**Kick-off: six-axis spray-painting robot arm**

Our dealers sell booths and guns to shops that paint furniture, machine frames and vehicle parts. These shops want to take painters out of solvent vapour. We need a floor-mounted arm that dealers can install and service, at about 200 a year.

- **Work:** 6 kg payload and 3,021 mm reach, from the waist axis to where the last two axes cross. The gun's centre of mass may lie 150 mm ahead of the tool flange and 100 mm off its centre.
- **Motion:** straight strokes of 1.2 m at 1 m/s, two shifts a day. The flange returns to a taught point within 1 mm. The gun can point 100° away from the forearm's line, and each of the last three axes turns at least 300° each way. A gun cleaner may stand 130° round from the front, on either side.
- **Booth:** Zone 1, to IEC 60079. Up to 350 l/min of clean compressed air is at hand. The control cabinet stands outside, is a project of its own, and may hold safety functions. Supply is 400 V three-phase.
- **Interfaces:** tool flange to ISO 9409-1-50-4-M6. The gun comes with its own hoses, which the arm must carry.
- **Size:** the base fits 700 x 500 mm of floor, without mating plugs. The robot weighs no more than 550 kg.
- **Safety and service:** the arm holds its pose when power fails. A dealer's fitter renews grease without taking a joint apart.
- **Cost:** 20,000 dollars at the factory gate, without cabinet.

We have laser cutting, bending, welding, turning, milling, gear cutting, grinding and a paint line. Regular suppliers do sand, gravity and die casting, forging, extrusion, plastics and rubber moulding, heat treatment and circuit boards. Drives, bearings and seals come from catalogues.

# The design

**What the booth and the long reach demand**

Two things dominate: every electrical part is a possible source of ignition, and every kilogram at the wrist hangs up to 2.7 m from the shoulder. Stretched level with its payload, the arm asks about 1,890 N m of the shoulder and 420 N m of the elbow. Both are estimates until the first arm is weighed.

**Keeping vapour out**

Flameproof motors at all six axes would be heavy, bulky and dear. I use ordinary servo motors in a pressurised housing instead. Air enters at 240 l/min behind the wrist motors and at 60 l/min in the shoulder's motor can, and passes all six motors on its way to one vent in the base. The cabinet releases power after 5 minutes at 270 l/min: 1,350 l through a volume of about 105 l, or more than twelve changes. A pressure switch in the base, the last room before the vent, trips under 2 kPa.

This choice shapes the arm. Covers need milled seats and gaskets, moving joints need lip seals, and the harness must run inside, except for the shoulder motor's leads and air hoses, which cross from turret to can in the open.

**Dividing the reach**

The shoulder stands 300 mm ahead of the waist axis and 580 mm up. The upper arm is 1,300 mm. The forearm's line lies 220 mm above the elbow and runs 1,372 mm forward to the wrist. The last two axes cross 41 mm further forward and 71 mm lower, √(1,413² + 149²) = 1,421 mm from the elbow, so 300 + 1,300 + 1,421 = 3,021 mm.

**A wrist without wires**

Motors in the wrist would put 3 x 1.7 kg there, adding 5.1 x 9.81 x 1.37 = 69 N m at the elbow, and would need wires through turning joints. I put all three behind the forearm and drive the wrist through three nested steel tubes. Nothing electrical passes the collar, so each axis can turn 360° either way.

The middle wrist axis is oblique. At 45° the gun could point only 90° away from the forearm; at 60° it reaches 120°. The price is bevel gears with 120° between their shafts, and little room. The idler's upper bevel has its lowest teeth 4.97 mm along the oblique axis, so the housing's cored floor lies at 1 mm and leaves 3.97 mm for casting scatter and shims.

The roll and oblique motors have 20:1 gearboxes and 21:55 spur gears, 52:1 in all. The tool roll has its 50:1 strain wave reducer at the flange. Its tube therefore carries little torque, and the play of its bevels is divided by 50. That tube runs at up to 3,900 rpm. At 28.6 mm across, 1.5 mm wall and about 1 m span it whirls near (π/2) x 5,170 m/s x 9.6 mm / (1 m)² = 78 Hz, or 4,700 rpm. That margin of a fifth must be proved in a run-up test.

**Torque at each axis**

| Axis | Motor and ratio | Rated | Needed |
|---|---|---|---|
| Waist | 3 kW, 139:1 | 1,690 N m | acceleration only |
| Shoulder | 4 kW, 162:1 | 2,600 N m | 1,890 N m |
| Elbow | 2 kW, 152:1 | 800 N m | 420 N m |
| Forearm roll | 400 W, 52:1 | 45 N m | 19 N m from the gun |
| Oblique roll | 400 W, 52:1 | 35 N m | 15 N m from the gun |
| Tool roll | 400 W, 73:1 | 12 N m | 6 N m |

The gun's lever about the forearm roll is at most 71 + 251 = 322 mm, and 6 x 9.81 x 0.322 = 19 N m. The wrist's own weight comes on top. If all 16 kg of it hung 100 mm off the axis, it would add 16 N m, still inside the rating.

The three main axes use bought cycloidal reducers, whose own bearings carry the links. At the waist and the elbow they are hollow and the motor sits 100 mm aside, so cables pass through the middle. The shoulder motor lies on its axis, and the cables cross on the other side through a hollow disc. The bearing there floats 1 mm each way and centres its own plate before that is screwed tight, so the shoulder reducer alone locates the arm.

**Iron below, aluminium above**

Base and turret are ductile iron with 12 mm walls: they sit low, where weight costs little. Iron links above would be 2.6 times as heavy for the same walls, against both the mass limit and the shoulder motor. Upper arm and forearm are A356, with 9 and 7 mm walls.

At the upper arm's lower hatch I count only the two flat sides, each 9 x 142 mm. Their section modulus is 2 x 9 x 142² / 6 = 60,500 mm³, so 1,890 N m gives 31 MPa, and the axis's peak of 7,400 N m gives 122 MPa. Sand-cast A356-T6 yields at about 165 MPa but endures only about 60 MPa over a long life, so fatigue under the strokes' real torque, with the hatch's corners as notches, has to be worked out before release.

**Making 200 a year within the cost**

Die casting or permanent moulds for links this large would load 200 robots a year with heavy tooling, and would struggle with closed, cored shapes. All fifteen castings are sand cast. That asks for 1.5° of draft, 2.5 mm of stock on machined faces, and bosses that risers or chills can reach. Flat panels are laser-cut steel and need no moulds or dies. Gears and pinions are 16MnCr5, case-hardened; the shafts are turned. The gear case's bearing seats are bored in one set-up, because three gears run inside one another there.

**Cables, air and hoses**

The harness is clamped midway between joints and twists over the free length: 0.84 m for the waist's 141°, 0.79 m for the shoulder's 110° and 0.95 m for the elbow's 80°. All stay under 180° a metre. Paint hoses stay outside, so a burst can't flood the housing. Pairs of M6 holes on the upper arm, forearm and collar take rubber-lined P-clips. Each gun brings hoses of its own, so eight clips in each of three sizes, 20, 30 and 40 mm, are to lie in the robot's box with their screws, and the fitter picks those that fit. These clips aren't in the model yet.

**Stopping a runaway**

At the waist an iron dog meets a steel crush tube 1.5° past the range. The stretched robot brings an estimated 1,230 J, or 1,380 J with its rotor and gear. A motor that still pushes adds 4,900 N m x 2.18 rad/s x 0.03 s = 320 J in the first 0.03 s, 1,700 J in all, so the cabinet's limit for the waist cuts its power by then. A tube of 48 mm would take only 1,400 J. Each is therefore 72 mm long: it folds at about 45 kN over 48 mm and takes 1.5 x 1,400 = 2,100 J, which a crush test must prove. The extra length costs about 9° of travel. The tube is cheap and is renewed after a crash. A polyurethane block catches the arm when it leans back.

**Building and servicing it**

The waist reducer goes under the turret, and the turret onto the base. The upper arm is lowered into the fork before the shoulder reducer enters from the side. Elbow drive and forearm follow. The wrist is built on a bench with its tubes and slides in from the front; the gear case and each tube gear enter from behind and find their splines. Covers close last.

Waist, shoulder, elbow and gear case have grease nipples and drain plugs; the head has two plugs. The shoulder's reducer has two ports in its rear face, as without them it would have to come off for new grease. Passages in the floor of the motor can lead them outside: grease enters below and leaves on top. The wrist housing is greased through a small cap. The tool reducer is sealed.

**Check against the brief**

The model still lacks the hose clips, and the second rear block at the shoulder, which holds up its release.

- **Payload:** the static load is within every axis's rated torque, with the shoulder and elbow loads estimated; bearings and fast moves are to be tested.
- **Reach:** met. With the wrist point below the forearm's line, the elbow's 80° limit leaves 3,019 mm; with the forearm rolled half a turn it is 3,043 mm.
- **Strokes:** speed met for strokes across an upright panel, where the fastest joint turns at about 80°/s of its 360°/s. Straightness, other positions and life over two shifts are to be tested.
- **Return within 1 mm:** to be tested. Wrist play alone gives about 0.5 mm each way at the flange with the gun straight ahead, most of it from the oblique roll's 32 minutes of arc, and about 0.65 mm with the gun turned fully aside. The main axes' play comes on top, and only 0.35 mm is left for it. It has to be added up from the reducers' data; if it is more, the oblique roll's bevels and splines must run with less play.
- **Gun angle:** met, 120°. **Wrist turns:** met by the arm itself, 360° each way; the gun's hoses may allow less. **Cleaner:** met, the waist turns 141° each way.
- **Zone 1:** to be tested and certified. **Air:** met, 300 l/min. **Supply:** met, 400 V motors.
- **Flange:** met, four M6 on a 50 mm circle, 63 mm across with a 31.5 mm recess. **Hoses:** the arm has threads for their clips; the clips, and the free loop past the wrist, are to be tested with the gun.
- **Floor:** met, about 620 x 440 mm with sockets. **Installing:** the base has holes for four M20 anchors and the turret has two lifting eyes; the anchors' load and the lift are still to be calculated. **Mass:** met by estimate, 450 kg at the outset and 474 kg when the pieces are added up.
- **Holding the pose:** every motor has a spring-applied brake; to be tested.
- **Grease:** met at the waist, the shoulder, the elbow and the wrist's gears; missed at the tool reducer, the two 20:1 gearboxes, the wrist's two crossed roller bearings and the sealed ball bearings, which have no grease ports. Would the buyer accept all these filled for life?
- **Cost:** not costed; quotes for castings, motors and reducers must first be set against the 20,000 dollars. Sand castings, laser-cut panels, ordinary motors and catalogue reducers serve it.

Weak spots: the rear shoulder block takes about 750 J of an unbraked runaway's estimated 1,110 J before the arm lands on the turret. Forward at the shoulder, at the elbow and in the wrist, only the controller limits travel. A second rear block must make it 2 x 750 = 1,500 J; its place and the load on the arm's wall have to be worked out. The motors of the waist, the shoulder and the elbow have safety-rated encoders, and for these axes the cabinet gets safety-rated limits that cut power and set the brakes. Those of the shoulder and the elbow trip a braking distance early, to be measured on the first arm: at the shoulder's 110° the elbow, 118 mm in radius, clears the floor by only 580 - 1,300 x sin 20° - 118 = 17 mm. The wrist gets there first: at 100°, with the elbow raised to its 80° limit, the forearm's line ends 580 - 1,300 x sin 10° + 220 x cos 20° - 1,372 x sin 20° = 92 mm up, and the wrist can reach more than 130 mm below that. So the cabinet must also limit these two axes together. Some thick bosses in the turret and upper arm have no riser or chill of their own, so I have the first castings sectioned or X-rayed.

design.py (build123d, millimetres) builds the pieces and their assembly, and ends with product, the parts list, where each made piece names the folder of its shop programs. Part 1 of 5:

FILE: design.py
"""Six-axis spray-painting robot, 6 kg at 3,021 mm: cast links, cycloidal main axes, an oblique wrist driven through three nested tubes."""

import math
from functools import cache
from typing import NamedTuple

from build123d import *


# ---------------------------------------------------------------- axes
SHOULDER_X, SHOULDER_Z = 300, 580
UPPER_ARM = 1300  # axis 2 to axis 3
RISE = 220  # axis 3 up to axis 4
FOREARM = 1372  # axis 3 forward to where axes 4 and 5 meet
OBLIQUE = 60  # between axes 4 and 5
WRIST_SPAN = 82  # along axis 5, from axis 4 to axis 6
FLANGE_OUT = 80  # along axis 6, from axis 5 to the flange's face

UP, DOWN, FRONT, REAR, FAR, NEAR = (Vector(v) for v in ((0, 0, 1), (0, 0, -1), (1, 0, 0), (-1, 0, 0), (0, 1, 0), (0, -1, 0)))
SLANT = Vector(math.cos(math.radians(OBLIQUE)), 0, -math.sin(math.radians(OBLIQUE)))  # axis 5
FLOOR = Vector(0, 0, 0)
SHOULDER = Vector(SHOULDER_X, 0, SHOULDER_Z)
ELBOW = SHOULDER + UP * UPPER_ARM
ROLL = ELBOW + UP * RISE
APEX = ROLL + FRONT * FOREARM
KNEE = APEX + SLANT * WRIST_SPAN
STOCK, SEAT_STOCK = 2.5, 2  # left on cast faces that are machined, and on screws' seats
DRAFT = math.tan(math.radians(1.5))

# ---------------------------------------------------------------- outer shapes; an outline is a list of corners (u, v, radius)
BASE_HALF, BASE_FRONT, BASE_REAR, BASE_TOP, BASE_EDGE, BASE_LEAN = 215, 238, -325, 292, 26, 7
BASE_FLANK = ((-51, BASE_HALF), (BASE_REAR, 135))  # the slanted rear flank, from end to end
BASE_PLAN = [(BASE_FRONT, 150, 12), (175, BASE_HALF, 170), (*BASE_FLANK[0], 40), (*BASE_FLANK[1], 15)]
FOOT_T, FORK_SLOT, FORK_SLOT_H = 34, (-110, 22), 15
FLANK_FRAME, FLANK_FRAME_DEEP = (262, -95, 119), 1.5  # the shallow field round each side panel: its width, and its ends from the panel's middle
FOOT_HALF = BASE_HALF + 3
FOOT_PLAN = [(200, 168, 3), (262, 168, 4), (262, FOOT_HALF, 26), (-312, FOOT_HALF, 12)]

DRUM_R, DRUM_FOOT, DRUM_TOP, DRUM_EDGE = 193, 296, 594, 26
HUMP = [(-100, 74, 4), (-205, 74, 8)]  # the flat back of the drum
RIB_SLOTS, RIB_SLOT_W, RIB_SLOT_Y, RIB_SLOT_Z = (-99, -45, 17), 30, 138, 497
LID_TOP = 634
LID_PLAN = [(-16, 54, 20), (46, 88, 6), (46, 134, 12), (-108, 134, 40), (-158, 73, 6), (-204, 73, 8)]  # its front is notched for the upper arm
LID_CROWN = [(-87, 50, 20), (-8, 93, 6), (-8, 110, 12), (-97, 110, 30), (-147, 49, 6), (-180, 49, 8)]
FORK_HALF = 96  # the cheeks' inner faces
CHEEK_R, FACE_R, FACE_Y, FACE_EDGE = 152, 124, -195, 27
DUCT_END, COVER_GAP = 42, 4  # the shoulder cover's rear end, and the seam between it and the drum, both as cast
DUCT = [(DUCT_END, 485, 4), (SHOULDER_X, 485, 4), (SHOULDER_X, DRUM_TOP, 4), (DUCT_END, DRUM_TOP, 4)]
FAR_CHEEK_R, FAR_CHEEK_Y = 158, 182
NEAR_RIB, NEAR_RIB_Y = [(130, 387, 4), (256, 387, 8), (330, 450, 4), (300, 500, 4), (130, 500, 4)], (-110, -FORK_HALF - 1)
PAD, PAD_Y = [(120, 386, 4), (270, 386, 4), (270, 426, 4), (120, 426, 4)], -127  # carries the rating plate
FAR_RIB, FAR_RIB_Y = [(60, 306, 4), (190, 306, 10), (392, 466, 4), (300, 592, 4), (60, 592, 4)], 175
SWING_R, SWING_BACK = 156, 60  # the scoop in which the upper arm's hub turns, and the ramp on which it leans back
SWING_STOP, SWING_FREE, SWING_GAP = 61, 66, 3  # the arm meets its buffer; turret and lid still clear it by the gap
DISH_R, DISH_FLOOR_R, DISH_DEEP = 100, 60, 14
CHEVRON = [(22, 0, 3), (-50, 82, 3), (-74, 64, 3), (-18, 0, 3), (-74, -64, 3), (-50, -82, 3)]
SECTOR_R, SECTOR_HALF, SECTOR_PROUD = 80, 50, 5
CAN_R, CAN_SEAM, CAN_END, CAN_EDGE = 140, 316, 415, 14

ARM_HALF = 90  # to the flat sides
ARM_ROWS = ((0, 108, 77, 50), (1200, 89, 56, 52))  # height over axis 2, half depth, half width of the side, half width of the front
ARM_TAPER = (ARM_ROWS[0][1] - ARM_ROWS[1][1]) / ARM_ROWS[1][0]
HUB_R, HUB_LOBE_R, HUB_HALF, HUB_LOBE_FROM = 120, 150, 92, -10
BARREL_R, BARREL_Y = 118, 120
ARM_LUG, ARM_LUG_Z = [(58, 50, 3), (90, 50, 3), (90, 78, 5), (58, 84, 3)], (1102, 1144)  # on the far front edge
ARM_LUG_CORE = [(52, 42, 3), (80, 42, 3), (80, 71, 4), (52, 76, 3)]  # the lug is hollow, and open to the inside
CAP_R, CAP_FACE_R, CAP_FACE_Y, CAP_EDGE = 108, 80, -240, 34
CAP_BOX = [(0, -306, 160), (75, -286, 12), (75, 0, 4)]
CAP_BOX_Y, CAP_TAB, CAP_SLOPE = -197, 46, (-133, -185)
CAP_DISH_R, CAP_DISH_DEEP, CAP_LUGS, CAP_LUG_HALF, CAP_RIB = 66, 13, (52, 165), 13, 6  # each lug runs on over the edge as a rib
CAP_BLEND = ([(44, -97, 3), (64, -42, 3)], [(64, -87, 3), (68, -76, 3)])  # from the round to the tab, on the face and on the box

HOUSING_HALF, HOUSING_SEAM, HOUSING_REAR = 92, -25, -175
HOUSING_ROWS = (  # half width, bottom, top, front, where the slanted underside starts and ends
    (HOUSING_HALF, -68, 88, 340, 251, -2), (85, -73, 100, 346, 256, -6), (56, -90, 112, 366, 273, -16))
SIDE_PANEL = [(20, -43, 4), (238, -43, 8), (290, 8, 8), (290, 62, 8), (274, 80, 8), (20, 80, 4)]
BEAM_ROWS = ((-10, -97, 20, 46, 60), (1150, -93, 0, 27, 42))  # x, then heights: underside, top of the flank, shoulder, top
BEAM_WIDTHS = (46, 55, 66, 45)  # half widths at those heights
COLLAR_R, COLLAR_FROM, COLLAR_SEAM, COLLAR_END, COLLAR_LOBE = 84, 1150, 1206, 1286, [(50, -103, 8), (66, -45, 4), (66, -20, 4)]
BEAM_CHEEK, BEAM_RAMP = [(60, -66, 6), (72, -42, 6), (72, 26, 6)], (1118, 1138)  # the sunk flanks end in a ramp before the collar
SEAM_GROOVE = (2, 1.5)  # width, depth
NECK_Y, NECK_R, NECK_LAND = (122, 176), (116, 108), 105
NECK_RELIEF = (BARREL_R + 3, 40)  # radius, angle: the gusset is milled back with the land, where it turns over the barrel's rim
NECK_SIDE = [(-104, -RISE, 4), (104, -RISE, 4), (135, -85, 4), (135, 20, 4), (HOUSING_SEAM + STOCK, 20, 4), (HOUSING_SEAM + STOCK, -108, 40), (-82, -150, 60)]
GUSSET_ROWS = ((100, 126, 170, -205), (128, 112, 156, -177), (170, 84, 130, -147), (240, 42, 88, -116), (345, 2, 46, -98), (400, -10, 36, -93))  # x, y0, y1, lowest z

BALL_R, BALL_AT, JOINT_AT, JOINT_R = 63, 15, 53, 57  # the ball's centre and the wrist's seam, along axis 5
WRIST_NECK = ((-61, 69), (-60, 69), (-42, 58), (-5, 40))
LOBE, LOBE_X = [(28, 10, 3), (47, 40, 6), (47, 105, 8)], (-36, 64)
LOBE_CAP_Z, LOBE_CAP_R = 50, 41
HEAD_ROWS = ((JOINT_AT + 1, JOINT_R - 1), (57, JOINT_R - 1), (62, 54), (85, 45), (104, 30))  # along axis 5, radius
CHIN = [(-26, -75, 3), (44, -123, 3), (58, -100, 3), (10, -54, 3)]
CHIN_HALF, SNOUT_R, SNOUT_END = 31, 40, 31


# ---------------------------------------------------------------- drawing aids
def at(origin, way, side=None):
    """A place whose z axis points along way."""
    return Location(Plane(origin, side or (FRONT if abs(way.X) < 0.01 else FAR if abs(way.Y) < 0.01 else UP.cross(way)), way))


def both(half):
    """An outline that is symmetric about its u axis."""
    return half + [(u, -v, r) for u, v, r in reversed(half) if v]


def twin(half):
    """An outline that is symmetric about its v axis."""
    return half + [(-u, v, r) for u, v, r in reversed(half) if u]


def oblong(u0, u1, v0, v1, r):
    return [(u0, v0, r), (u1, v0, r), (u1, v1, r), (u0, v1, r)]


def outline(corners, inset=0):
    """The closed wire through anticlockwise corners, rounded, and set in by inset."""
    spots = [Vector(u, v) for u, v, _ in corners]
    ways = [(b - a).normalized() for a, b in zip(spots, spots[1:] + spots[:1])]
    arcs = []
    for spot, (_, _, r), come, go in zip(spots, corners, ways[-1:] + ways, ways):
        turn = math.atan2(come.cross(go).Z, come.dot(go))
        left = UP.cross(come + go).normalized()
        spot += left * (inset / math.cos(turn / 2))
        r = max(r - math.copysign(1, turn) * inset, min(r, 3))
        run = r * math.tan(abs(turn) / 2)
        arcs.append((spot - come * run, spot + left * math.copysign(r / math.cos(turn / 2) - r, turn), spot + go * run))
    return Wire([e for a, b in zip(arcs, arcs[1:] + arcs[:1]) for e in (Edge.make_three_point_arc(*a), Edge.make_line(a[2], b[0]))])


def across(axis, w):
    """Outlines across x lie in (y, z), across y in (x, z), across z in (x, y)."""
    return Plane.YZ.offset(w) if axis == "x" else Plane.XZ.offset(-w) if axis == "y" else Plane.XY.offset(w)


def lofted(axis, *levels, ruled=True):
    """A solid through outlines at levels (place on the axis, corners, inset); its flat sides are true planes."""
    loft_ = Solid.make_loft([across(axis, w) * outline(*rest) for w, *rest in levels], ruled)
    flat_ = lambda face: face.geom_type != GeomType.PLANE and face.is_planar
    faces = [Face(Wire.make_polygon([e.position_at(0) for e in f.outer_wire().order_edges()])) if flat_(f) else f for f in loft_.faces()]
    return Solid(Shell(faces)) if ruled else loft_


def prism(axis, corners, start, end, inset=0):
    return Solid.extrude(Face(across(axis, start) * outline(corners, inset)), {"x": FRONT, "y": FAR, "z": UP}[axis] * (end - start))


def spun(origin, way, rows, angle=360, start=0):
    """A solid of revolution through rows (place along way, radius)."""
    points = [(0, 0, rows[0][0]), *((r, 0, w) for w, r in rows if r), (0, 0, rows[-1][0])]
    return Solid.revolve(Face(Wire.make_polygon(points)), angle, Axis.Z).rotate(Axis.Z, start).moved(at(origin, way))


def belted(circles, start, end, inset=0):
    """A prism along x, as a belt would lie round anticlockwise circles (y, z, radius)."""
    discs = [(Vector(y, z), r - inset) for y, z, r in circles]
    outs = [(b - a).normalized().rotate(Axis.Z, -math.degrees(math.acos((r - q) / (b - a).length))) for (a, r), (b, q) in zip(discs, discs[1:] + discs[:1])]
    arcs = [[centre + out * r for out in (come, (come + go).normalized(), go)] for (centre, r), come, go in zip(discs, outs[-1:] + outs, outs)]
    wire = Wire([e for a, b in zip(arcs, arcs[1:] + arcs[:1]) for e in (Edge.make_three_point_arc(*a), Edge.make_line(a[2], b[0]))])
    return Solid.extrude(Face(across("x", start) * wire), FRONT * (end - start))


def rod(origin, way, r, start, end):
    return spun(origin, way, [(start, r), (end, r)])


def block(x0, x1, y0, y1, z0, z1):
    return Solid.make_box(x1 - x0, y1 - y0, z1 - z0, Plane((x0, y0, z0)))


def beyond(origin, way, size=1500):
    """All that lies on the far side of a plane."""
    return block(-size, size, -size, size, 0, size).moved(at(origin, way))


def ring(centre, way, diameter, angles):
    """Points on a circle round way; angles, or a count and a first angle as a tuple."""
    if isinstance(angles, tuple):
        angles = [angles[1] + 360 * k / angles[0] for k in range(angles[0])]
    return [(at(centre, way) * Rot(0, 0, a) * Pos(diameter / 2, 0, 0)).position for a in angles]


def cut(*solids):
    add(list(solids), mode=Mode.SUBTRACT)


def keep(solid):
    add(solid, mode=Mode.INTERSECT)


# ---------------------------------------------------------------- skins: each link's outside, or with wall the room in it
@cache
def base_body(wall=0):
    plan, edge = both(BASE_PLAN), BASE_TOP - BASE_EDGE - 0.4 * wall
    return lofted("z", (0, plan, wall + 0.5), (FOOT_T, plan, wall + 0.5), (edge, plan, wall + BASE_LEAN), (BASE_TOP - wall, plan, BASE_LEAN + BASE_EDGE + 0.4 * wall))


@cache
def base_skin():
    with BuildPart() as skin:
        add(base_body())
        add(prism("z", both(FOOT_PLAN), 0, FOOT_T))
        cut(lofted("z", (0, oblong(*FORK_SLOT, -300, 300, 4)), (FORK_SLOT_H, oblong(*FORK_SLOT, -300, 300, 4), 3)))
    return skin.part


@cache
def drum(wall=0):
    top = DRUM_TOP - wall
    with BuildPart() as skin:
        add(spun(FLOOR, UP, [(DRUM_FOOT, DRUM_R - wall), (top - DRUM_EDGE, DRUM_R - wall), (top, DRUM_R - wall - 0.7 * DRUM_EDGE)]))
        add(prism("z", both(HUMP), DRUM_FOOT, top, wall))
        cut(*[block(x - RIB_SLOT_W / 2, x + RIB_SLOT_W / 2, y, y + 100, RIB_SLOT_Z, 700) for x in RIB_SLOTS for y in (RIB_SLOT_Y, -RIB_SLOT_Y - 100) if not wall])
    return skin.part


def swing(wall=0):
    """The room that the upper arm needs between the cheeks."""
    half, lean = FORK_HALF + wall, math.radians(SWING_BACK)
    ramp = block(-ARM_ROWS[0][1] - 5 - wall, 400, -half, half, 0, 600).rotate(Axis.Y, -math.degrees(lean)).moved(Pos(SHOULDER))
    trough = lofted("z", *[(z, arm_section(*sizes), -SWING_GAP - wall) for z, *sizes in ARM_ROWS]).rotate(Axis.Y, -SWING_FREE).moved(Pos(SHOULDER))
    return rod(SHOULDER, FAR, SWING_R + wall, -half, half) + ramp + trough


@cache
def near_cheek(wall=0, to=-FORK_HALF):
    """The keyhole: the round cheek and the duct that leads to it from the drum."""
    face, edge = FACE_Y + wall, FACE_Y + FACE_EDGE + 0.4 * wall
    duct = [(u - 60 * (u < SHOULDER_X), v, r) for u, v, r in DUCT]
    with BuildPart() as skin:
        add(lofted("y", (face, duct, FACE_EDGE + 0.4 * wall), (edge, duct, wall), (to, duct, wall)))
        keep(block(DUCT[0][0] + wall, 600, -300, 0, 0, 900))
        add(spun(SHOULDER, FAR, [(face, FACE_R - 0.4 * wall), (edge, CHEEK_R - wall), (to, CHEEK_R - wall)]))
    return skin.part


@cache
def turret_skin():
    with BuildPart() as skin:
        add(drum())
        add(near_cheek())
        add([prism("y", NEAR_RIB, *NEAR_RIB_Y), prism("y", PAD, PAD_Y, NEAR_RIB_Y[1] - 2)])
        add(prism("y", FAR_RIB, FORK_HALF, FAR_RIB_Y))
        add(spun(SHOULDER, FAR, [(FORK_HALF, FAR_CHEEK_R - 2), (FORK_HALF + 2, FAR_CHEEK_R), (FAR_CHEEK_Y + STOCK, FAR_CHEEK_R)]))
        cut(swing())
    return skin.part


@cache
def shoulder_relief():
    """What is sunk into the shoulder cover, and what stands on it: a dish with a chevron, and a sector over the front edge."""
    dish = spun(SHOULDER, FAR, [(FACE_Y - 1, DISH_R + 3), (FACE_Y + DISH_DEEP, DISH_FLOOR_R)])
    chevron = lofted("y", (FACE_Y + 0.5, CHEVRON, 1), (FACE_Y + DISH_DEEP + 1, CHEVRON, -1.5)).moved(Pos(SHOULDER))
    top, edge = FACE_Y - SECTOR_PROUD, FACE_Y + FACE_EDGE - 2
    sector = spun(SHOULDER, FAR, [(top, FACE_R + 2), (edge, CHEEK_R + SECTOR_PROUD - 0.5), (-150, CHEEK_R + SECTOR_PROUD)], 2 * SECTOR_HALF, -SECTOR_HALF)
    return dish, chevron, sector - spun(SHOULDER, FAR, [(top - 1, SECTOR_R + 1), (FACE_Y + DISH_DEEP + 1, DISH_FLOOR_R + 3), (-140, DISH_FLOOR_R + 3)])


def lid_skin(wall=0, foot=DRUM_TOP):
    return lofted("z", (foot, both(LID_PLAN), wall), (DRUM_TOP + 9 - 0.5 * wall, both(LID_PLAN), wall + 0.5), (LID_TOP - wall, both(LID_CROWN), 0.5 * wall))


def arm_section(depth, side, front):
    return both([(depth, front, 22), (side, ARM_HALF, 14), (-side, ARM_HALF, 14), (-depth, front, 22)])


@cache
def arm_skin(wall=0):
    """About axis 2."""
    top = UP * UPPER_ARM
    with BuildPart() as skin:
        add(lofted("z", *[(z, arm_section(*sizes), wall) for z, *sizes in ARM_ROWS], (UPPER_ARM, arm_section(*ARM_ROWS[-1][1:]), wall)))
        half = HUB_HALF - wall
        for r, angle in ((HUB_R - wall, 360), (HUB_LOBE_R - wall, 180 + 2 * HUB_LOBE_FROM - wall)):
            add(spun(FLOOR, FAR, [(-half, r - 3), (3 - half, r), (half - 3, r), (half, r - 3)], angle, 90 - angle / 2))
        cut(beyond(REAR * (HUB_R + 1 - wall), -way_of(HATCHES[0].place)))  # it lies on this flat while the hatches' seats are milled
        add(spun(top, FAR, [(wall - ARM_HALF - STOCK, CAP_R - wall), (-40, BARREL_R - wall), (BARREL_Y + STOCK - wall, BARREL_R - wall)]))
        add(prism("y", twin(CAP_BOX), wall - ARM_HALF - STOCK, -30, wall).moved(Pos(top)))
    return skin.part


@cache
def cap_skin(wall=0, foot=-ARM_HALF):
    """The elbow cap, about axis 3."""
    face, edge, low = CAP_FACE_Y + wall, CAP_FACE_Y + CAP_EDGE + 0.4 * wall, CAP_BOX_Y + wall
    box, lean = twin(CAP_BOX), (foot - edge) * DRAFT
    tab = lambda half, z: oblong(-half, half, z, 0, 6)
    with BuildPart() as skin:
        add(spun(FLOOR, FAR, [(face, CAP_FACE_R - 0.4 * wall), (edge, CAP_R - wall - lean), (foot, CAP_R - wall)]))
        chin = lambda up: [(u, v + up * (v < 0), r) for u, v, r in box]
        add(lofted("y", (low, chin(38), wall + 8), (low + 10, chin(34), wall + 3), (-125, chin(2), wall + 1), (foot, box, wall)))
        add(lofted("y", (face, tab(CAP_TAB - 0.4 * wall, CAP_SLOPE[0] + 0.4 * wall)), (low + 0.5, tab(67 - wall, CAP_SLOPE[1] + wall))))
        rib = lambda half, z: oblong(wall - half, half - wall, z + wall / 3, -120, 3)
        add(lofted("y", (face + 2, rib(15, CAP_SLOPE[0] - 6)), (low + 0.5, rib(19, -234))))
        if not wall:
            add(lofted("y", (face, twin(CAP_BLEND[0])), (low + 0.5, twin(CAP_BLEND[1]))))
            lug = lambda r: oblong(CAP_DISH_R, r, -CAP_LUG_HALF, CAP_LUG_HALF, 3)
            over_edge = lofted("y", (face, lug(CAP_FACE_R + CAP_RIB), 1), (edge - CAP_RIB, lug(CAP_R - lean - 2.5), 0.2), (edge, lug(CAP_R - lean - 2.5)))
            add([over_edge.rotate(Axis.Y, -a) for a in CAP_LUGS])
    return skin.part


def housing_side(rear, bottom, top, front, chin, nose):
    return [(rear, bottom, 8), (chin, bottom, 10), (front, nose, 10), (front, top - 32, 10), (front - 28, top, 10), (rear, top, 8)]


@cache
def housing_skin(wall=0):
    """The wrist drive's housing with its rear cover, about the start of axis 4."""
    rows = [(half - wall * share, housing_side(HOUSING_REAR + back, *sizes), wall * (1.3 - share)) for (half, *sizes), back, share in zip(HOUSING_ROWS, (7, 1, 0), (1, 0.8, 0.3))]
    return lofted("y", *[(-y, *rest) for y, *rest in rows], *rows[::-1])


def beam_section(under, flank, shoulder, top):
    low, side, wide, crown = BEAM_WIDTHS
    return twin([(low, under, 6), (side, under + 22, 10), (side, flank, 10), (wide, shoulder, 6), (crown, top, 14)])


def collar_body(start, end, inset=0):
    return rod(FLOOR, FRONT, COLLAR_R - inset, start, end) + prism("x", twin(COLLAR_LOBE), start, end, inset)


@cache
def forearm_skin():
    """About the start of axis 4."""
    hub = DOWN * RISE
    with BuildPart() as skin:
        add(housing_skin())
        panel = lofted("y", (-10, SIDE_PANEL), (0, SIDE_PANEL, 1)).rotate(Axis.Z, 0.7).moved(Pos(0, HOUSING_HALF - 0.6, 0))
        add([panel, panel.mirror(Plane.XZ)])
        add(lofted("x", *[(x, beam_section(*heights)) for x, *heights in BEAM_ROWS]))
        add(spun(FLOOR, FRONT, [(COLLAR_FROM - 32, 40), (COLLAR_FROM - 8, COLLAR_R - 9), (COLLAR_FROM + 4, COLLAR_R), (COLLAR_SEAM + STOCK, COLLAR_R)]))
        add(lofted("x", (COLLAR_FROM - 24, twin(COLLAR_LOBE), 14), (COLLAR_FROM + 2, twin(COLLAR_LOBE)), (COLLAR_SEAM + STOCK, twin(COLLAR_LOBE))))
        add(lofted("x", (BEAM_RAMP[0], twin([(y - 19, z, r) for y, z, r in BEAM_CHEEK])), (BEAM_RAMP[1], twin(BEAM_CHEEK)), (COLLAR_FROM + 8, twin(BEAM_CHEEK))))
        add(neck())
        add(spun(hub, FAR, [(NECK_Y[0] - STOCK, NECK_LAND), (NECK_Y[0] + 1, NECK_LAND), (NECK_Y[0] + 1, NECK_R[0]), (150, NECK_R[0] - 1), (NECK_Y[1] + STOCK, NECK_R[1])]))
        add(lofted("x", *[(x, oblong(y0, y1, z, -72, 9)) for x, y0, y1, z in GUSSET_ROWS], ruled=False))
    return skin.part


def neck():
    """It rises beside the elbow's barrel and leans over into the housing."""
    front = [(NECK_Y[0] + 2, -RISE - 5, 3), (NECK_Y[1] - 1, -RISE - 5, 3), (NECK_Y[1] - 1, -85, 60), (88, 18, 3), (50, 18, 3), (50, -86, 3), (NECK_Y[0] + 2, -98, 12)]
    return prism("x", front, -120, 150) & prism("y", NECK_SIDE, 40, 190)


@cache
def wrist_skin():
    """The first wrist housing, about the apex of axes 4 and 5."""
    with BuildPart() as skin:
        add(Solid.make_sphere(BALL_R).moved(at(SLANT * BALL_AT, UP)))
        add([spun(FLOOR, FRONT, [(WRIST_NECK[0][0] - STOCK, WRIST_NECK[0][1]), *WRIST_NECK[1:]], start=90), rod(FLOOR, SLANT, JOINT_R, 2 * BALL_AT, JOINT_AT + STOCK)])
        add(lofted("x", (LOBE_X[0], twin(LOBE), 3), (LOBE_X[0] + 3, twin(LOBE)), (LOBE_X[1] + STOCK, twin(LOBE))))
    return skin.part


@cache
def head_skin():
    """The second wrist housing, about the same apex."""
    knee = SLANT * WRIST_SPAN
    with BuildPart() as skin:
        add(spun(FLOOR, SLANT, [(HEAD_ROWS[0][0] - STOCK, HEAD_ROWS[0][1]), *HEAD_ROWS]))
        add(spun(knee, FRONT, [(-14, SNOUT_R - 8), (2, SNOUT_R), (SNOUT_END + STOCK, SNOUT_R)]))
        add(prism("y", CHIN, -CHIN_HALF, CHIN_HALF))
    return skin.part


# ---------------------------------------------------------------- the inside
PITCH = {3: 0.5, 4: 0.7, 5: 0.8, 6: 1, 8: 1.25, 10: 1.5, 12: 1.75, 16: 2, 20: 2.5}
CLEAR = {3: 3.4, 4: 4.5, 5: 5.5, 6: 6.6, 8: 9, 10: 11, 12: 13.5, 16: 17.5, 20: 22}
HEAD = {3: 5.5, 4: 7, 5: 8.5, 6: 10, 8: 13, 10: 16, 12: 18, 16: 24}  # ISO 4762
KEY_AF = {3: 2.5, 4: 3, 5: 4, 6: 5, 8: 6, 10: 8, 12: 10, 16: 14}
SPOT = {3: 6.5, 4: 8, 5: 10, 6: 13, 8: 15, 10: 18, 12: 20, 16: 26}
FIT, WRIST_FIT, BIG_FIT = 0.04, 0.1, 0.16  # a pilot's play, off the shaft: small ones, the wrist's hubs, large ones
TIGHT, SNUG = 0.02, 0.01  # a bearing is gripped by one ring only, in a seat of light alloy (N7) or on a shaft (k5); the other slides (H7, g6)
IRON_WALL, ARM_WALL, FOREARM_WALL, COVER_WALL = 12, 9, 7, 6
SHEET, THICK_SHEET, GASKET = 3.04, 6.35, 1.5  # the gaskets are of 40 Shore A, and all lie on milled seats
WASHERS, LOCK_WASHER = {8: (8.4, 16, 1.6), 10: (10.5, 20, 2), 12: (13, 24, 2.5)}, (5.1, 9.2, 1.2)  # ISO 7089 and DIN 127 B M5: bore, outside, thickness
SHIM, BEVEL_SHIM = 0.5, 0.46  # DIN 988 rings and sheet; the middle of the thicknesses from which the fitter picks
SEAL_LEAD = math.tan(math.radians(20))  # DIN 3760: the cone by which a shaft enters its seal
END_PLAY = 0.2  # at each end of a train of gears and bearings


class Motor(NamedTuple):
    square: float
    length: float
    pilot: float
    pcd: float
    m: int
    shaft: float
    reach: float
    key: tuple  # width, height over the shaft (DIN 6885)
    plug: float


WAIST_MOTOR = Motor(130, 212, 110, 145, 8, 22, 55, (6, 2.5), 20)
SHOULDER_MOTOR = Motor(176, 190, 114.3, 200, 12, 35, 70, (10, 3), 20)
ELBOW_MOTOR = Motor(110, 192, 95, 130, 8, 19, 55, (6, 2.5), 20)
WRIST_MOTOR = Motor(60, 125, 50, 70, 4, 14, 26, (5, 2), 15)


class Reducer(NamedTuple):
    """A cycloidal reducer; heights count from the carrier's face."""
    carrier: float
    core: float
    rows: tuple  # the case's outside: first height, then (diameter, up to)
    bore: float
    sleeve: float
    ratio: float
    seal: tuple  # the O-ring on the case's pilot: bore, cord, height


WAIST_REDUCER = Reducer(260, 230, (14, (284, 58), (347, 88), (284, 102)), 64, 100, 34.86, (279, 3, 95))
SHOULDER_REDUCER = Reducer(210, 190, (36, (255, 73), (295, 103), (255, 130)), 35, 52, 162, (250, 3, 60))
ELBOW_REDUCER = Reducer(160, 140, (12, (180, 24), (222, 48), (186, 86)), 48, 72, 59, (181, 3, 56))  # one stage, driven by its hollow eccentric


class Stage(NamedTuple):
    """The spur stage before a hollow reducer, and the cable tube through both."""
    seat: Vector  # on the axis, in the plane of the motor's flange
    way: Vector  # toward the reducer
    side: Vector  # toward the motor
    motor: Motor
    reducer: Reducer
    span: float  # to the carrier's face
    bearing: tuple
    seal: tuple
    hub: float
    bore: float
    m: int
    pinion: int  # teeth

    @property
    def gear(self):
        return 2 * STAGE_CENTRES // STAGE_MODULE - self.pinion

    @property
    def pinion_room(self):
        return STAGE_MODULE * (self.pinion + 2) / 2 + 5

    def place(self, along=0, off=0, turn=0):
        return at(self.seat + self.way * along + self.side * off, self.way, self.side) * Rot(0, 0, turn)


STAGE_MODULE, STAGE_CENTRES = 2, 100
WAIST_PAD, TURRET_DECK, WAIST_CORED = 126, 394, WAIST_REDUCER.rows[3][0] - 2 * STOCK
STAGE_WALL, STAGE_SEAL, STAGE_BEARING, STAGE_TEETH, STAGE_INPUT = 20, 6, 14, (29, 51), 68  # from the motor's flange
STAGE_FLOAT = 0.5  # of the centre gear's bearing over the floor of its seat
DECK_Z, WELL_FLOOR, WELL_R, BASE_FLOOR = 222, 228, 182, 26
WAIST = Stage(Vector(0, 0, 396), DOWN, REAR, WAIST_MOTOR, WAIST_REDUCER, 396 - DECK_Z, (80, 100, 10), (60, 80, 8), 150, 70, 6, 20)
ELBOW_OUT, ELBOW_IN = 126, 32  # the elbow reducer's output face, and the motor's flange on the other side
ELBOW_RECESS = ELBOW_REDUCER.rows[2][0] + 2  # milled in the barrel, round that reducer's flange
CROOK = Stage(ELBOW + NEAR * ELBOW_IN, FAR, DOWN, ELBOW_MOTOR, ELBOW_REDUCER, ELBOW_IN + ELBOW_OUT, (60, 78, 10), (45, 62, 8), 120, 53, 5, 28)
SHOULDER_OUT, SHOULDER_MOTOR_Y = 62, 210
CASE_SEAT, CASE_BACK = (SHOULDER_OUT + SHOULDER_REDUCER.rows[k][1] for k in (1, 3))
DISC_PILOT, DISC_D, PLATE_PILOT, PLATE_D, PLATE_Y, COVER_Y = 182, 212, 216, 246, -122, -150
DISC_BEARING_Y, PLATE_PCD = -110, 232
DISC_FLOAT, PLATE_PLAY = 1, 0.5  # the reducer alone locates the arm: the near bearing floats each way, and centres its plate before that is screwed tight

WRIST_MODULE, WRIST_FACE, WRIST_TEETH = 1.5, 12, {4: (21, 55), 5: (21, 55), 6: (31, 45)}  # of each pinion and its gear
WRIST_CENTRES = WRIST_MODULE * sum(WRIST_TEETH[4]) / 2
WRIST_AT = {4: 90, 5: -55, 6: 235}  # where each motor stands round axis 4
WRIST_SPOTS = {k: (WRIST_CENTRES * math.cos(math.radians(a)), WRIST_CENTRES * math.sin(math.radians(a))) for k, a in WRIST_AT.items()}
GEARED, GEARBOX_RATIO, GEARBOX_L, GEARBOX_PILOT, GEARBOX_SHAFT = (4, 5), 20, 70, 40, (3, 33)  # axis 6 has its reducer at the flange instead
GEAR_X, MOTOR_PLATE_X = {4: 92, 5: 77, 6: 62}, (48, 58)
MOTOR_PLATE = [(56, -79, 8), (70, -70.5, 8), (68, 80, 8), (50, 98, 8)]

# The gear case holds the wrist drive's bearings, bored in one set-up, and sits in a ring of the forearm
CASE_RECESS, CASE_FLANGE, CASE_FLOOR, CASE_BODY, CASE_END, CASE_RING = 77, 82, 108, 122, 177, 124
CASE_PLAN = [(*WRIST_SPOTS[5], 27), (0, 0, 52), (*WRIST_SPOTS[4], 27), (0, 0, 52)]
CASE_WALL, CASE_GAP, CASE_SNOUT_R, CASE_BORE, CASE_SEAL = 6, 2.5, 43, 59, (60, 75, 8)
GEAR_ROOM, GEAR_PORTS = [(48, -70, 8), (55, -55, 8), (55, 52, 10), (30, 82, 10)], ((46, 48), (-38, 62))  # grease in and out
PINION_BEARING = (25, 37, 7)
FRONT_BEARING_X = {4: 148, 5: 132, 6: 132}  # each tube gear runs in two bearings; the other lies beside its teeth

# The drawn tubes are straightened to 0.3, and their ends are ground true to one axis
TUBE_D, TUBE_WALL, TUBE_LAP = {4: 53.975, 5: 38.1, 6: 28.575}, {4: 2, 5: 2, 6: 1.5}, 15
TUBE_SEAT = {4: 53.5, 5: 37.7, 6: 26}  # where a coupling is pressed on, or into the inner tube, before it is welded
TUBE_FRONT, SPIGOT_L = {4: 162, 5: 119, 6: 160}, {5: 36, 6: 28}  # behind the apex
TUBE_X = {k: (x, FOREARM - TUBE_FRONT[k]) for k, x in {4: 200, 5: 216, 6: 232}.items()}
SLEEVE_SPIGOT, SLEEVE_BORE, TUBE_SLIT, TUBE_PIN, TUBE_PIN_AT = 34.5, 25, 4, (4, 28, 0.8), 174
KEY_W, KEY_L, KEY_SUNK, KEY_AT = 5, 25, 3.4, 19  # DIN 6885 A; its middle from the middle tube's end
CLAMP_COLLAR, CLAMP_COLLAR_AT = (60, 15, 24.5, 6), 128  # outside, width, and the radius and the seat of its screw
STUB_D, STUB_RECESS, STUB_END, STUB_PCD, BELL_FLANGE, BELL_BORE = 100, 76, 126, 88, 6, 68

# The splines lie one behind the other, hardened and in grease. Their teeth are short, so that each tube may tilt by 7 mrad
SPLINE_MODULE, SPLINE_TEETH, SPLINE_X, SPLINE_L, SPLINE_NECK = 0.8, {4: 60, 5: 41, 6: 19}, {4: 169, 5: 185, 6: 201}, 8, 12
COUPLINGS = {4: (162, CASE_SEAL[0]), 5: (180, 42), 6: (196, 24)}  # its mouth and its diameter
STAGE_PLAY, SPUR_PLAY, SPLINE_PLAY, BEVEL_PLAY = 0.24, 0.08, 0.06, 0.12  # the backlash of a pair
# With the reducers' own, that leaves 16, 32 and 3 minutes of arc on axes 4, 5 and 6: 0.5 mm each way at the flange.


class Bevel(NamedTuple):
    """One of a pair of equal straight bevel gears; heights count from the apex of the cones."""
    module: float
    teeth: int
    recess: float
    floor: float
    bore: float
    hub: tuple


BEVEL_CONE = (180 - OBLIQUE) / 2
BIG_BEVEL = Bevel(3, 23, 51, 19, 35, ((56, 29 - BEVEL_SHIM),))
SMALL_BEVEL = Bevel(2.5, 13, 22, 9, 12, ((22, 22), (18, 23 - SHIM)))
BEVEL_PIN, BEVEL_PCD, ROOT_CORNER = 17.5, 45, (0.35, 0.25)
WRIST_FACE_X, ROLL_FLANGE, ROLL_BEARING_AT, RING_FRONT = 56, 104, 94, 62  # behind the apex
ROLL_BEARING, OBLIQUE_BEARING = (55, 120, 15, 65, 105, 5), (35, 95, 15, BEVEL_PCD, 83, 4)  # bore, outside, width, both screw circles, screws
OBLIQUE_AT, OBLIQUE_SEAL = 44, (90, 105, 6)  # the bearing's outer face, and the seal behind the seam
OBLIQUE_FLOOR = 1  # along axis 5, the floor of the gears' cored room; it stays as cast, and stands clear of the idler bevel's toes
RING_SPIGOT, HEAD_PILOT, HEAD_SEAT = 126, OBLIQUE_SEAL[0], 59
NOSE_PILOT, NOSE_FLANGE, NOSE_D, NOSE_RATIO = 48, (79, 6), 63, 50  # the nose is the case of the reducer of axis 6
OUTPUT_FACE, OUTPUT_D, OUTPUT_PILOT, OUTPUT_PCD = 66, 42, 10, 23
TOOL_FACE, TOOL_PCD, TOOL_RECESS = 63, 50, 31.5  # ISO 9409-1-50-4-M6
BOARD, BOARD_CORNER, BOARD_AT, STANDOFF_H = (124, 70, 1.6), 3, Vector(-50, 0, 0), 10
BOARD_HOLES = [(x, y) for x in (-56, 56) for y in (-29, 29)]
ENCODER_PLUGS, BOARD_HEADER, BOARD_SUPPLY, BOARD_SPARE = [(-45 + 18 * k, -14) for k in range(6)], (0, 18), (42, 18), (42, 4)

# ---------------------------------------------------------------- where the pieces lie
GROUND, ON_SHOULDER, ON_ELBOW, ON_ROLL, ON_APEX = (Pos(p) for p in (FLOOR, SHOULDER, ELBOW, ROLL, APEX))
ALONG_ROLL, BEHIND_APEX, ALONG_SLANT, ALONG_TOOL = at(ROLL, FRONT, UP), at(APEX, REAR, UP), at(APEX, SLANT, SLANT.cross(FAR)), at(KNEE, FRONT, DOWN)
BACK_FROM_KNEE = at(KNEE, -SLANT, SLANT.cross(FAR))
BEVEL_PLACES = [BEHIND_APEX, ALONG_SLANT * Rot(0, 0, 180), BACK_FROM_KNEE, ALONG_TOOL]
WAIST_PLACE, ELBOW_PLACE = (at(s.seat + s.way * s.span, -s.way, s.side) for s in (WAIST, CROOK))
SHOULDER_PLACE, OUT_FROM_SHOULDER = at(SHOULDER + FAR * SHOULDER_OUT, FAR), at(SHOULDER, NEAR)
SHOULDER_MOTOR_PLACE = at(SHOULDER + FAR * SHOULDER_MOTOR_Y, NEAR, REAR)
DRIVE_AT = {k: ROLL + Vector(MOTOR_PLATE_X[0], y, z) for k, (y, z) in WRIST_SPOTS.items()}
DRIVE_PLACES = {k: at(p, FRONT, DOWN if k == 4 else UP) for k, p in DRIVE_AT.items()}
GEARBOX_PLACES = {k: DRIVE_PLACES[k] for k in GEARED}
LOBE_PILOT = 53
LOBE_CAP_PLACE = at(APEX + Vector(LOBE_X[1], 0, LOBE_CAP_Z), FRONT)
HUB_COVER_PLACE = at(ELBOW + FAR * (NECK_Y[1] + GASKET), FAR)
LID_FOOT, COVER_FOOT, CAN_CAP_FOOT, CAP_FOOT, MOTOR_COVER_FOOT = DRUM_TOP + GASKET, COVER_Y - GASKET, CAN_SEAM + GASKET, -ARM_HALF - GASKET, HOUSING_SEAM - GASKET
LID_SEAT, COVER_SEAT, CAN_CAP_SEAT = Pos(0, 0, DRUM_TOP), at(SHOULDER + FAR * COVER_Y, NEAR), at(SHOULDER + FAR * CAN_SEAM, FAR)
CAP_SEAT, MOTOR_COVER_SEAT = at(ELBOW + NEAR * ARM_HALF, NEAR), at(ROLL + FRONT * MOTOR_COVER_FOOT, FRONT)
FLOOR_PLATE_PLACE = at(UP * (FORK_SLOT_H - GASKET), DOWN)
FLOOR_PLATE_D, FLOOR_OPENING, HUB_COVER_D, HUB_OPENING = 290, 250, 206, 168
WRIST_SET_AT = Vector(0, 12, 9)
RATING_PLACE, RATING_PLATE = at(Vector(217, PAD_Y, 406), NEAR), (102, 34, 1.52)


def meshed(k):
    """Turns a wrist pinion so that its teeth lie in its gear's gaps."""
    toward, (pinion, gear) = WRIST_AT[k] - 90, WRIST_TEETH[k]
    return at(DRIVE_AT[k], FRONT, UP) * Rot(0, 0, toward + 180 + 180 / pinion + toward * gear / pinion)


PINION_PLACES = {k: meshed(k) for k in GEAR_X}
KEY_PLACE = ALONG_ROLL * Pos((SLEEVE_SPIGOT - FIT) / 2 - KEY_SUNK, 0, TUBE_X[5][1] - KEY_AT) * Rot(0, 90, 0)
CLAMP_COLLAR_PLACE = BEHIND_APEX * Pos(0, 0, CLAMP_COLLAR_AT)


def spots(place, points, z=0):
    return [(place * Pos(u, v, z)).position for u, v in points]


def way_of(place):
    return Plane(place).z_dir


def round_of(place, z, diameter, angles):
    if isinstance(angles, tuple):
        angles = [angles[1] + 360 * k / angles[0] for k in range(angles[0])]
    return spots(place, [(diameter / 2 * math.cos(math.radians(a)), diameter / 2 * math.sin(math.radians(a))) for a in angles], z)


def radial(place, angle, z, r):
    """A place beside another's axis, looking away from it."""
    place = place * Rot(0, 0, angle)
    return at((place * Pos(r, 0, z)).position, Plane(place).x_dir)


def axial(place, angle, z, r, sign=1):
    """A place beside another's axis, looking along it; its x points away from that axis."""
    return at(round_of(place, z, 2 * r, [angle])[0], way_of(place) * sign, way_of(radial(place, angle, z, r)))


PANEL_SUNK, PANEL_GAP, PANEL_FRAME = THICK_SHEET + GASKET, 1.5, 12  # the seat's depth, the gap round the panel, the metal behind the seat


class Panel(NamedTuple):
    """A flat cover on a gasket; place is the gasket's seat."""
    place: Location
    w: float
    h: float
    count: tuple  # screws across and up
    rim: float = 20

    @property
    def holes(self):
        (n, m), u, v = self.count, self.w / 2 - self.rim / 2, self.h / 2 - self.rim / 2
        return [(u * (2 * i / (n - 1) - 1), v * (2 * j / (m - 1) - 1)) for i in range(n) for j in range(m) if i in (0, n - 1) or j in (0, m - 1)]


def on_base(x, y, out, z):
    """A panel's seat, sunk into the base's leaning wall."""
    lean = (BASE_LEAN - 0.5) / (BASE_TOP - BASE_EDGE - FOOT_T)
    way = (out + UP * lean).normalized()
    return at(Vector(x, y, z) - out * (0.5 + lean * (z - FOOT_T)) - way * PANEL_SUNK, way, UP.cross(out))


def on_arm(z):
    """A hatch's seat, sunk into the upper arm's front."""
    way = (FRONT + UP * ARM_TAPER).normalized()
    return at(SHOULDER + Vector(ARM_ROWS[0][1] - ARM_TAPER * z, 0, z) - way * PANEL_SUNK, way, FAR)


FLANK_MID, FLANK_OUT = (Vector(BASE_FLANK[0]) + Vector(BASE_FLANK[1])) / 2, (Vector(BASE_FLANK[1]) - Vector(BASE_FLANK[0])).cross(UP).normalized()
SIDE_PANELS = [Panel(on_base(FLANK_MID.X, s * FLANK_MID.Y, Vector(FLANK_OUT.X, s * FLANK_OUT.Y), 133), 240, 186, (3, 3)) for s in (-1, 1)]
FRONT_PANEL = Panel(on_base(BASE_FRONT, 0, FRONT, 142), 276, 204, (3, 3), 26)
REAR_PANEL = Panel(on_base(BASE_REAR, 0, REAR, 140), 224, 190, (3, 3))
HATCH_Z = (326, 1010)
HATCHES = [Panel(on_arm(z), 76, 134, (2, 2), 16) for z in HATCH_Z]
REAR_FACE = REAR_PANEL.place * Pos(0, 0, PANEL_SUNK)
SOCKET, SOCKET_CUT, SOCKET_RING, SOCKET_AT = (70, 5, 52, 34), 45, (50, 2), ((-45, 32), (45, 32))  # flange and its thickness, barrel and its height
SOCKET_HOLES = [(u, v) for u in (-28, 28) for v in (-28, 28)]

EARTH_AT, PURGE_AT, SENSOR_AT, VENT_AT = (-70, -45), ((-40, -45), (-8, -45)), (24, -45), (62, -45)
BATTERY_AT, SWITCH_AT, EAR_SPAN, SWITCH_RING = (62, -50), (62, 50), 62, (8, 2)  # on the floor plate
ANCHORS, BASE_DOWELS = [(x, s * y) for x, y in ((232, 190), (-272, 186)) for s in (1, -1)], [(-200, 190), (-200, -190)]
RIB_HOLES, GREASE_AT, EYE_AT = ((204, 340), (292, 408)), ((-20, 94), (-20, -94)), ((83, -128), (83, 128))
GLAND_PLACES = [*(at(Vector(x, DRUM_R + 4, 450), FAR) for x in (-22, 22)), *(at(SHOULDER + Vector(-CAN_R - 4, 256, z), REAR) for z in (22, -22))]
FEED_PLACES = [at(Vector(0, DRUM_R + 0.5, 415), FAR), at(SHOULDER + Vector(-CAN_R - 1, 286, 0), REAR)]  # purge air from the turret to the motor can
RETURN_PLACES = [at(Vector(54, DRUM_R - 2, 424), FAR), radial(at(SHOULDER, FAR), 140, 256, CAN_R + 4)]  # and back
PURGE_MOUTH = ROLL + Vector(HOUSING_REAR + 20, 0, 2)  # where purge air leaves its tube, behind the wrist motors
TUBE_BORES = [WAIST.seal[0] - 7, 66, CROOK.seal[0] - 7]  # where the harness crosses axes 1, 2 and 3
HOSE_FIXINGS = [*(at(SHOULDER + Vector(0, ARM_HALF, z), FAR) for z in (450, 950)), at(ROLL + Vector(112, 0, HOUSING_ROWS[2][2]), UP, FAR), Pos(ROLL + Vector((COLLAR_SEAM + COLLAR_END) / 2, 0, COLLAR_R))]
HOSE_HOLES = [(-20, 0), (20, 0)]  # blind M6, for the clips of the gun's hoses

# Grease is changed from outside. At the waist and the elbow it enters by a port in the reducer's carrier, and leaves beyond the spur gears; at the shoulder it comes and goes through the motor can's floor
WAIST_PORT, ELBOW_PORT, PORT_D = axial(WAIST_PLACE, -100, 0, 103), axial(ELBOW_PLACE, -45, 0, 65), 5
WAIST_DUCT_Z, ELBOW_DUCT, CASE_DUCT_X = 206, 7.5, 96
SHOULDER_DUCT, SHOULDER_BACK = 7, SHOULDER_REDUCER.rows[3][1]
SHOULDER_PORTS = [axial(SHOULDER_PLACE, a, SHOULDER_BACK, 85) for a in (90, -90)]  # in below, out on top
CAN_GREASE = [radial(SHOULDER_PLACE, a, SHOULDER_BACK + SHOULDER_DUCT, 155.8) for a in (90, -90)]
GREASE_IN = {"Base": at(Vector(WAIST_PORT.position.X, BASE_HALF - 4.5, WAIST_DUCT_Z), FAR), "Forearm hub": radial(ELBOW_PLACE, -45, -ELBOW_DUCT, NECK_R[0]),
             "Forearm": at(ROLL + Vector(CASE_DUCT_X, HOUSING_HALF + 1.6, GEAR_PORTS[0][1]), FAR), "Motor can": CAN_GREASE[0]}
GREASE_OUT = {"Turret": [radial(GROUND, 135, 366, DRUM_R), *(Pos(x, y, TURRET_DECK) for x, y in GREASE_AT)], "Upper arm": [radial(at(ELBOW, FAR), 180, 15, BARREL_R)],
              "Forearm": [Pos(ROLL + Vector(CASE_DUCT_X, GEAR_PORTS[1][0], HOUSING_ROWS[2][2]))], "Head housing": [radial(ALONG_TOOL, 55, 9, SNOUT_R + 2), radial(ALONG_SLANT, -135, 70, 54)], "Motor can": CAN_GREASE[1:]}

# Dowels clock the reducers and the wrist's hubs; each place looks out of the casting that holds the pin
REDUCER_PIN, WRIST_PIN = (8, 16), (4, 10)
REDUCER_PIN_SEAT = (REDUCER_PIN[0] - TIGHT, REDUCER_PIN[1])  # N7, so that the pin can't turn
# The reducers' dowels and one of the stop dog's are diamond pins, relieved toward the pilot or the round dowel that locates the joint
DIAMOND_PLAY, DIAMOND_LAND, DIAMOND_WAIST = 0.05, 0.2, 0.7  # off the head's diameter; the width of its lands, and across its relief, in diameters
REDUCER_DOWELS = {"Base": [axial(WAIST_PLACE, 180, 0, 85)],
                  "Turret": [axial(WAIST_PLACE, 15, WAIST_REDUCER.rows[2][1], 162, -1), axial(SHOULDER_PLACE, 0, SHOULDER_REDUCER.rows[1][1], 138)],
                  "Upper arm": [axial(SHOULDER_PLACE, 0, 0, 88), axial(ELBOW_PLACE, 0, ELBOW_REDUCER.rows[2][1], 102, -1)],
                  "Forearm": [axial(ELBOW_PLACE, 15, 0, 61)]}
WRIST_DOWELS = {"Wrist housing": axial(BEHIND_APEX, 0, WRIST_FACE_X, 45.5), "Head housing": axial(ALONG_SLANT, 180, HEAD_SEAT, 40, -1), "Tool flange": axial(ALONG_TOOL, 0, OUTPUT_FACE, 16, -1)}

# Each axis is at zero where a gauge with two pins enters a reamed hole on either side of its joint
ZERO_HOLE = (5, 7)
ZERO_PLACES = {axis: [radial(place, angle, *spot) for spot in pair] for axis, (place, angle, *pair) in enumerate((
    (GROUND, 90, (250, 209), (315, DRUM_R)),
    (at(SHOULDER, FAR), 210, (110, FAR_CHEEK_R), (78, HUB_R)),
    (at(ELBOW, FAR), 180, (68, BARREL_R), (134, NECK_R[0])),
    (BEHIND_APEX, 0, (74, COLLAR_R - 1), (7 - LOBE_X[1], LOBE[-1][1])),
    (ALONG_SLANT, -97, (BALL_AT, BALL_R), (64, 54.5)),
    (ALONG_TOOL, 68, (24, SNOUT_R), (FLANGE_OUT - 6, TOOL_FACE / 2))), 1)}

# The waist's stop: a dowelled dog meets one of two steel crush tubes, which a cast lug backs, 1.5 degrees past the range
# A tube folds at about 45 kN and takes 2,100 J in 48 mm, against 1,700 J of the stretched robot at full speed, its rotor and gear, and 0.03 s of the motor's push; it is renewed after a crash.
DOG_R, DOG_HALF, DOG_WINGS, DOG_NOSE, DOG_SUNK, DOG_PIN = (144, 178), 36, 20, 48, 12, (10, 24)
DOG_DOWELS = [axial(WAIST_PLACE, 180 + a, WAIST_REDUCER.rows[1][1], 158) for a in (15, -15)]
DOG_DIAMOND = at(DOG_DOWELS[1].position, UP, (DOG_DOWELS[0].position - DOG_DOWELS[1].position).normalized())
WAIST_BUFFER, WAIST_BUFFER_R, WAIST_BUFFER_AT, WAIST_STOP, WAIST_BUFFER_PAD = (25.4, 72, 2), 162, 161.5, 142.5, 4  # side, length, wall
WAIST_BUFFER_PLACES = [Rot(0, 0, s * WAIST_BUFFER_AT) * Pos(WAIST_BUFFER_R, 0, WELL_FLOOR + WAIST_BUFFER_PAD) * Rot(0, 0, 90 - 90 * s) for s in (1, -1)]
WAIST_BUFFER_HOLE = (0, 28)

BUFFER, BUFFER_AT, BUFFER_HOLES, BUFFER_BULGE = (90, 50, 40, 30), 170, [(-25, 0), (25, 0)], 8  # width, length, height, depth of the screws' recesses
BUFFER_RIBS, BUFFER_RIB = (-20, 0, 20), (10, 68)  # each rib's width, and its edge from the arm's middle
LEAN = Vector(-math.sin(math.radians(SWING_STOP)), 0, math.cos(math.radians(SWING_STOP)))
BUFFER_PLACE = at(SHOULDER + LEAN * BUFFER_AT + LEAN.cross(FAR) * (ARM_ROWS[0][1] - ARM_TAPER * BUFFER_AT + BUFFER[2]), FAR.cross(LEAN))


class Screws(NamedTuple):
    """A pattern of screws: seats are under the heads, way points to the heads, grip is what they clamp."""
    name: str
    m: int
    length: float
    grip: float
    seats: list
    way: Vector
    kind: str = "ISO4762"

    @property
    def places(self):
        return [at(p, self.way) for p in self.seats]


def pattern(name, m, length, grip, place, z, pcd, angles, sign=1, kind="ISO4762"):
    return Screws(name, m, length, grip, round_of(place, z, pcd, angles), way_of(place) * sign, kind)


def on_washers(seats):
    """The screws of a pattern, raised on the washers that spread their heads' load on aluminium."""
    thick = WASHERS[seats.m][2]
    return seats._replace(grip=seats.grip + thick, seats=[p + seats.way * thick for p in seats.seats])


def panel_screws(name, panel):
    return Screws(name, 5, 16, PANEL_SUNK, spots(panel.place, panel.holes, PANEL_SUNK), way_of(panel.place), "ISO7380")


def motor_flange(motor):
    return round(motor.square / 10)


def motor_screws(name, motor, place, length):
    return pattern(name, motor.m, length, motor_flange(motor), place, -motor_flange(motor), motor.pcd, (4, 45), -1)


# Screws on the reducers are of class 12.9. All are set with threadlocker, which also seals the tapped holes that go through; metal flanges get liquid sealant.
WAIST_CARRIER = pattern("Waist carrier screw", 16, 45, 20, WAIST_PLACE, -20, 170, (9, 0), -1)
WAIST_FLANGE = pattern("", 12, 50, 30, WAIST_PLACE, 58, 316, (12, 150), -1)  # its first three holes take the stop dog's screws
WAIST_CASE = WAIST_FLANGE._replace(name="Waist case screw", seats=WAIST_FLANGE.seats[3:])
DOG_PLACE = Pos(0, 0, WAIST_FLANGE.seats[0].Z)
WAIST_DOG, WAIST_WINGS = (Screws(name, 12, length, WAIST_FLANGE.grip + high - DOG_SUNK, [p + DOWN * (high - DOG_SUNK) for p in seats], DOWN)
                          for name, length, high, seats in (("Stop dog screw", 90, DOG_NOSE, WAIST_FLANGE.seats[1:2]), ("Dog wing screw", 60, DOG_WINGS, WAIST_FLANGE.seats[0:3:2])))
WAIST_TUBE = pattern("Waist tube screw", 5, 16, 6, WAIST_PLACE, -6, 84, (4, 45), -1)
WAIST_GEAR, ELBOW_GEAR = (pattern(name, s.m, 50, STAGE_INPUT - STAGE_TEETH[0], s.place(), STAGE_TEETH[0], s.hub - 17, (6, 0), -1) for name, s in (("Waist gear screw", WAIST), ("Elbow gear screw", CROOK)))
WAIST_MOTOR_SCREWS = motor_screws("Waist motor screw", WAIST_MOTOR, WAIST.place(0, STAGE_CENTRES, 90), 30)
BUFFER_SCREWS = [Screws("Waist buffer screw", 5, 10, WAIST_BUFFER[2], [spots(place, [WAIST_BUFFER_HOLE], WAIST_BUFFER[2])[0] for place in WAIST_BUFFER_PLACES], UP),
                 Screws("Shoulder buffer screw", 8, 25, BUFFER[2] - BUFFER[3], spots(BUFFER_PLACE, BUFFER_HOLES, BUFFER[2] - BUFFER[3]), way_of(BUFFER_PLACE))]
LID_POCKETS = (((-40, 122), (0, 1)), ((-133, 86), (0, 1)), ((-192, 40), (-1, 0)), ((2, 79), (34, -62)))  # each screw's place, and the way its pocket opens
LID_SCREWS = Screws("Lid screw", 6, 20, 8, [Vector(x, s * y, DRUM_TOP + 8) for (x, y), _ in LID_POCKETS for s in (1, -1)], UP)
RATING_SCREWS = Screws("Rating plate screw", 4, 8, RATING_PLATE[2], spots(RATING_PLACE, [(u, v) for u in (-42, 42) for v in (-8, 8)], RATING_PLATE[2]), NEAR, "ISO7380")
CHEEK_PCD, CHEEK_HOLES = 276, [s * a for a in (33.75, 78.75, 123.75) for s in (1, -1)]
SHOULDER_CASE = pattern("Shoulder case screw", 10, 50, 30, SHOULDER_PLACE, 103, CHEEK_PCD, (16, 11.25))
SHOULDER_SEATS = pattern("Shoulder output screw", 12, 40, 18, SHOULDER_PLACE, -18, 132, (16, 11.25), -1)
CAN_SEATS = pattern("Motor can screw", 8, 35, SHOULDER_MOTOR_Y - CASE_BACK, SHOULDER_PLACE, SHOULDER_MOTOR_Y - SHOULDER_OUT, 220, [a + d for a in range(0, 360, 90) for d in (-16, 16)])
SHOULDER_MOTOR_SCREWS = motor_screws("Shoulder motor screw", SHOULDER_MOTOR, SHOULDER_MOTOR_PLACE, 35)
CAN_CAP_SCREWS = pattern("Can cap screw", 6, 25, 13, at(SHOULDER, FAR), CAN_SEAM + 13, 260, (6, 0))
DISC_SCREWS = pattern("Cable disc screw", 6, 20, 7, OUT_FROM_SHOULDER, HUB_HALF + 7, 198, (8, 22.5))
PLATE_SCREWS = pattern("Bearing plate screw", 6, 20, 8, OUT_FROM_SHOULDER, 8 - PLATE_Y, PLATE_PCD, (8, 22.5))
COVER_SCREWS = Screws("Shoulder cover screw", 5, 25, 14, [*round_of(OUT_FROM_SHOULDER, 14 - COVER_Y, CHEEK_PCD, CHEEK_HOLES), Vector(DUCT_END + 10, COVER_Y - 14, 539)], NEAR)
ELBOW_CASE = pattern("Elbow case screw", 8, 40, 24, ELBOW_PLACE, 24, 204, (16, 11.25), -1)
ELBOW_SEATS = pattern("Elbow output screw", 10, 35, 13, ELBOW_PLACE, -13, 122, (12, 0), -1)
SHOULDER_OUTPUT, CAN_SCREWS, ELBOW_OUTPUT = map(on_washers, (SHOULDER_SEATS, CAN_SEATS, ELBOW_SEATS))
ELBOW_TUBE = pattern("Elbow tube screw", 5, 16, 6, ELBOW_PLACE, -6, 66, (4, 45), -1)
ELBOW_MOTOR_SCREWS = motor_screws("Elbow motor screw", ELBOW_MOTOR, CROOK.place(0, STAGE_CENTRES), 25)
CAP_SCREWS = Screws("Elbow cap screw", 6, 35, 24, [*round_of(at(ELBOW, NEAR), ARM_HALF + 24, 192, [-7, 65, 115, 187]), *(ELBOW + Vector(s * x, -ARM_HALF - 24, z) for x, z in ((64, -168), (58, -272)) for s in (1, -1))], NEAR)
HUB_COVER_SCREWS = pattern("Hub cover screw", 5, 12, SHEET + GASKET, HUB_COVER_PLACE, SHEET, 188, (8, 22.5), kind="ISO7380")
REAR_COVER_SCREWS = Screws("Motor cover screw", 6, 35, 24, [ROLL + Vector(HOUSING_SEAM - 24, s * 81, z) for z in (74, -22) for s in (1, -1)], REAR)
MOTOR_PLATE_SCREWS = Screws("Motor plate screw", 5, 45, CASE_FLANGE - MOTOR_PLATE_X[0], [ROLL + Vector(MOTOR_PLATE_X[0], s * y, z) for y, z in ((62.5, -6), (46, 84)) for s in (1, -1)], REAR)
CASE_PIN, CASE_DOWELS = (6, 40), [ROLL + Vector(CASE_FLANGE, s * 58, 66) for s in (1, -1)]  # through the gear case into the motor plate
GEARBOX_SCREWS = Screws("Gearbox screw", 5, 12, 4.5, [p for place in GEARBOX_PLACES.values() for p in round_of(place, 4.5, 52, (4, 45))], FRONT)
WRIST_MOTOR_PLACES = {k: place * Pos(0, 0, -GEARBOX_L * (k in GEARED)) for k, place in DRIVE_PLACES.items()}
WRIST_MOTOR_SCREWS = Screws("Wrist motor screw", 4, 14, motor_flange(WRIST_MOTOR), [p for place in WRIST_MOTOR_PLACES.values() for p in motor_screws("", WRIST_MOTOR, place, 14).seats], REAR)
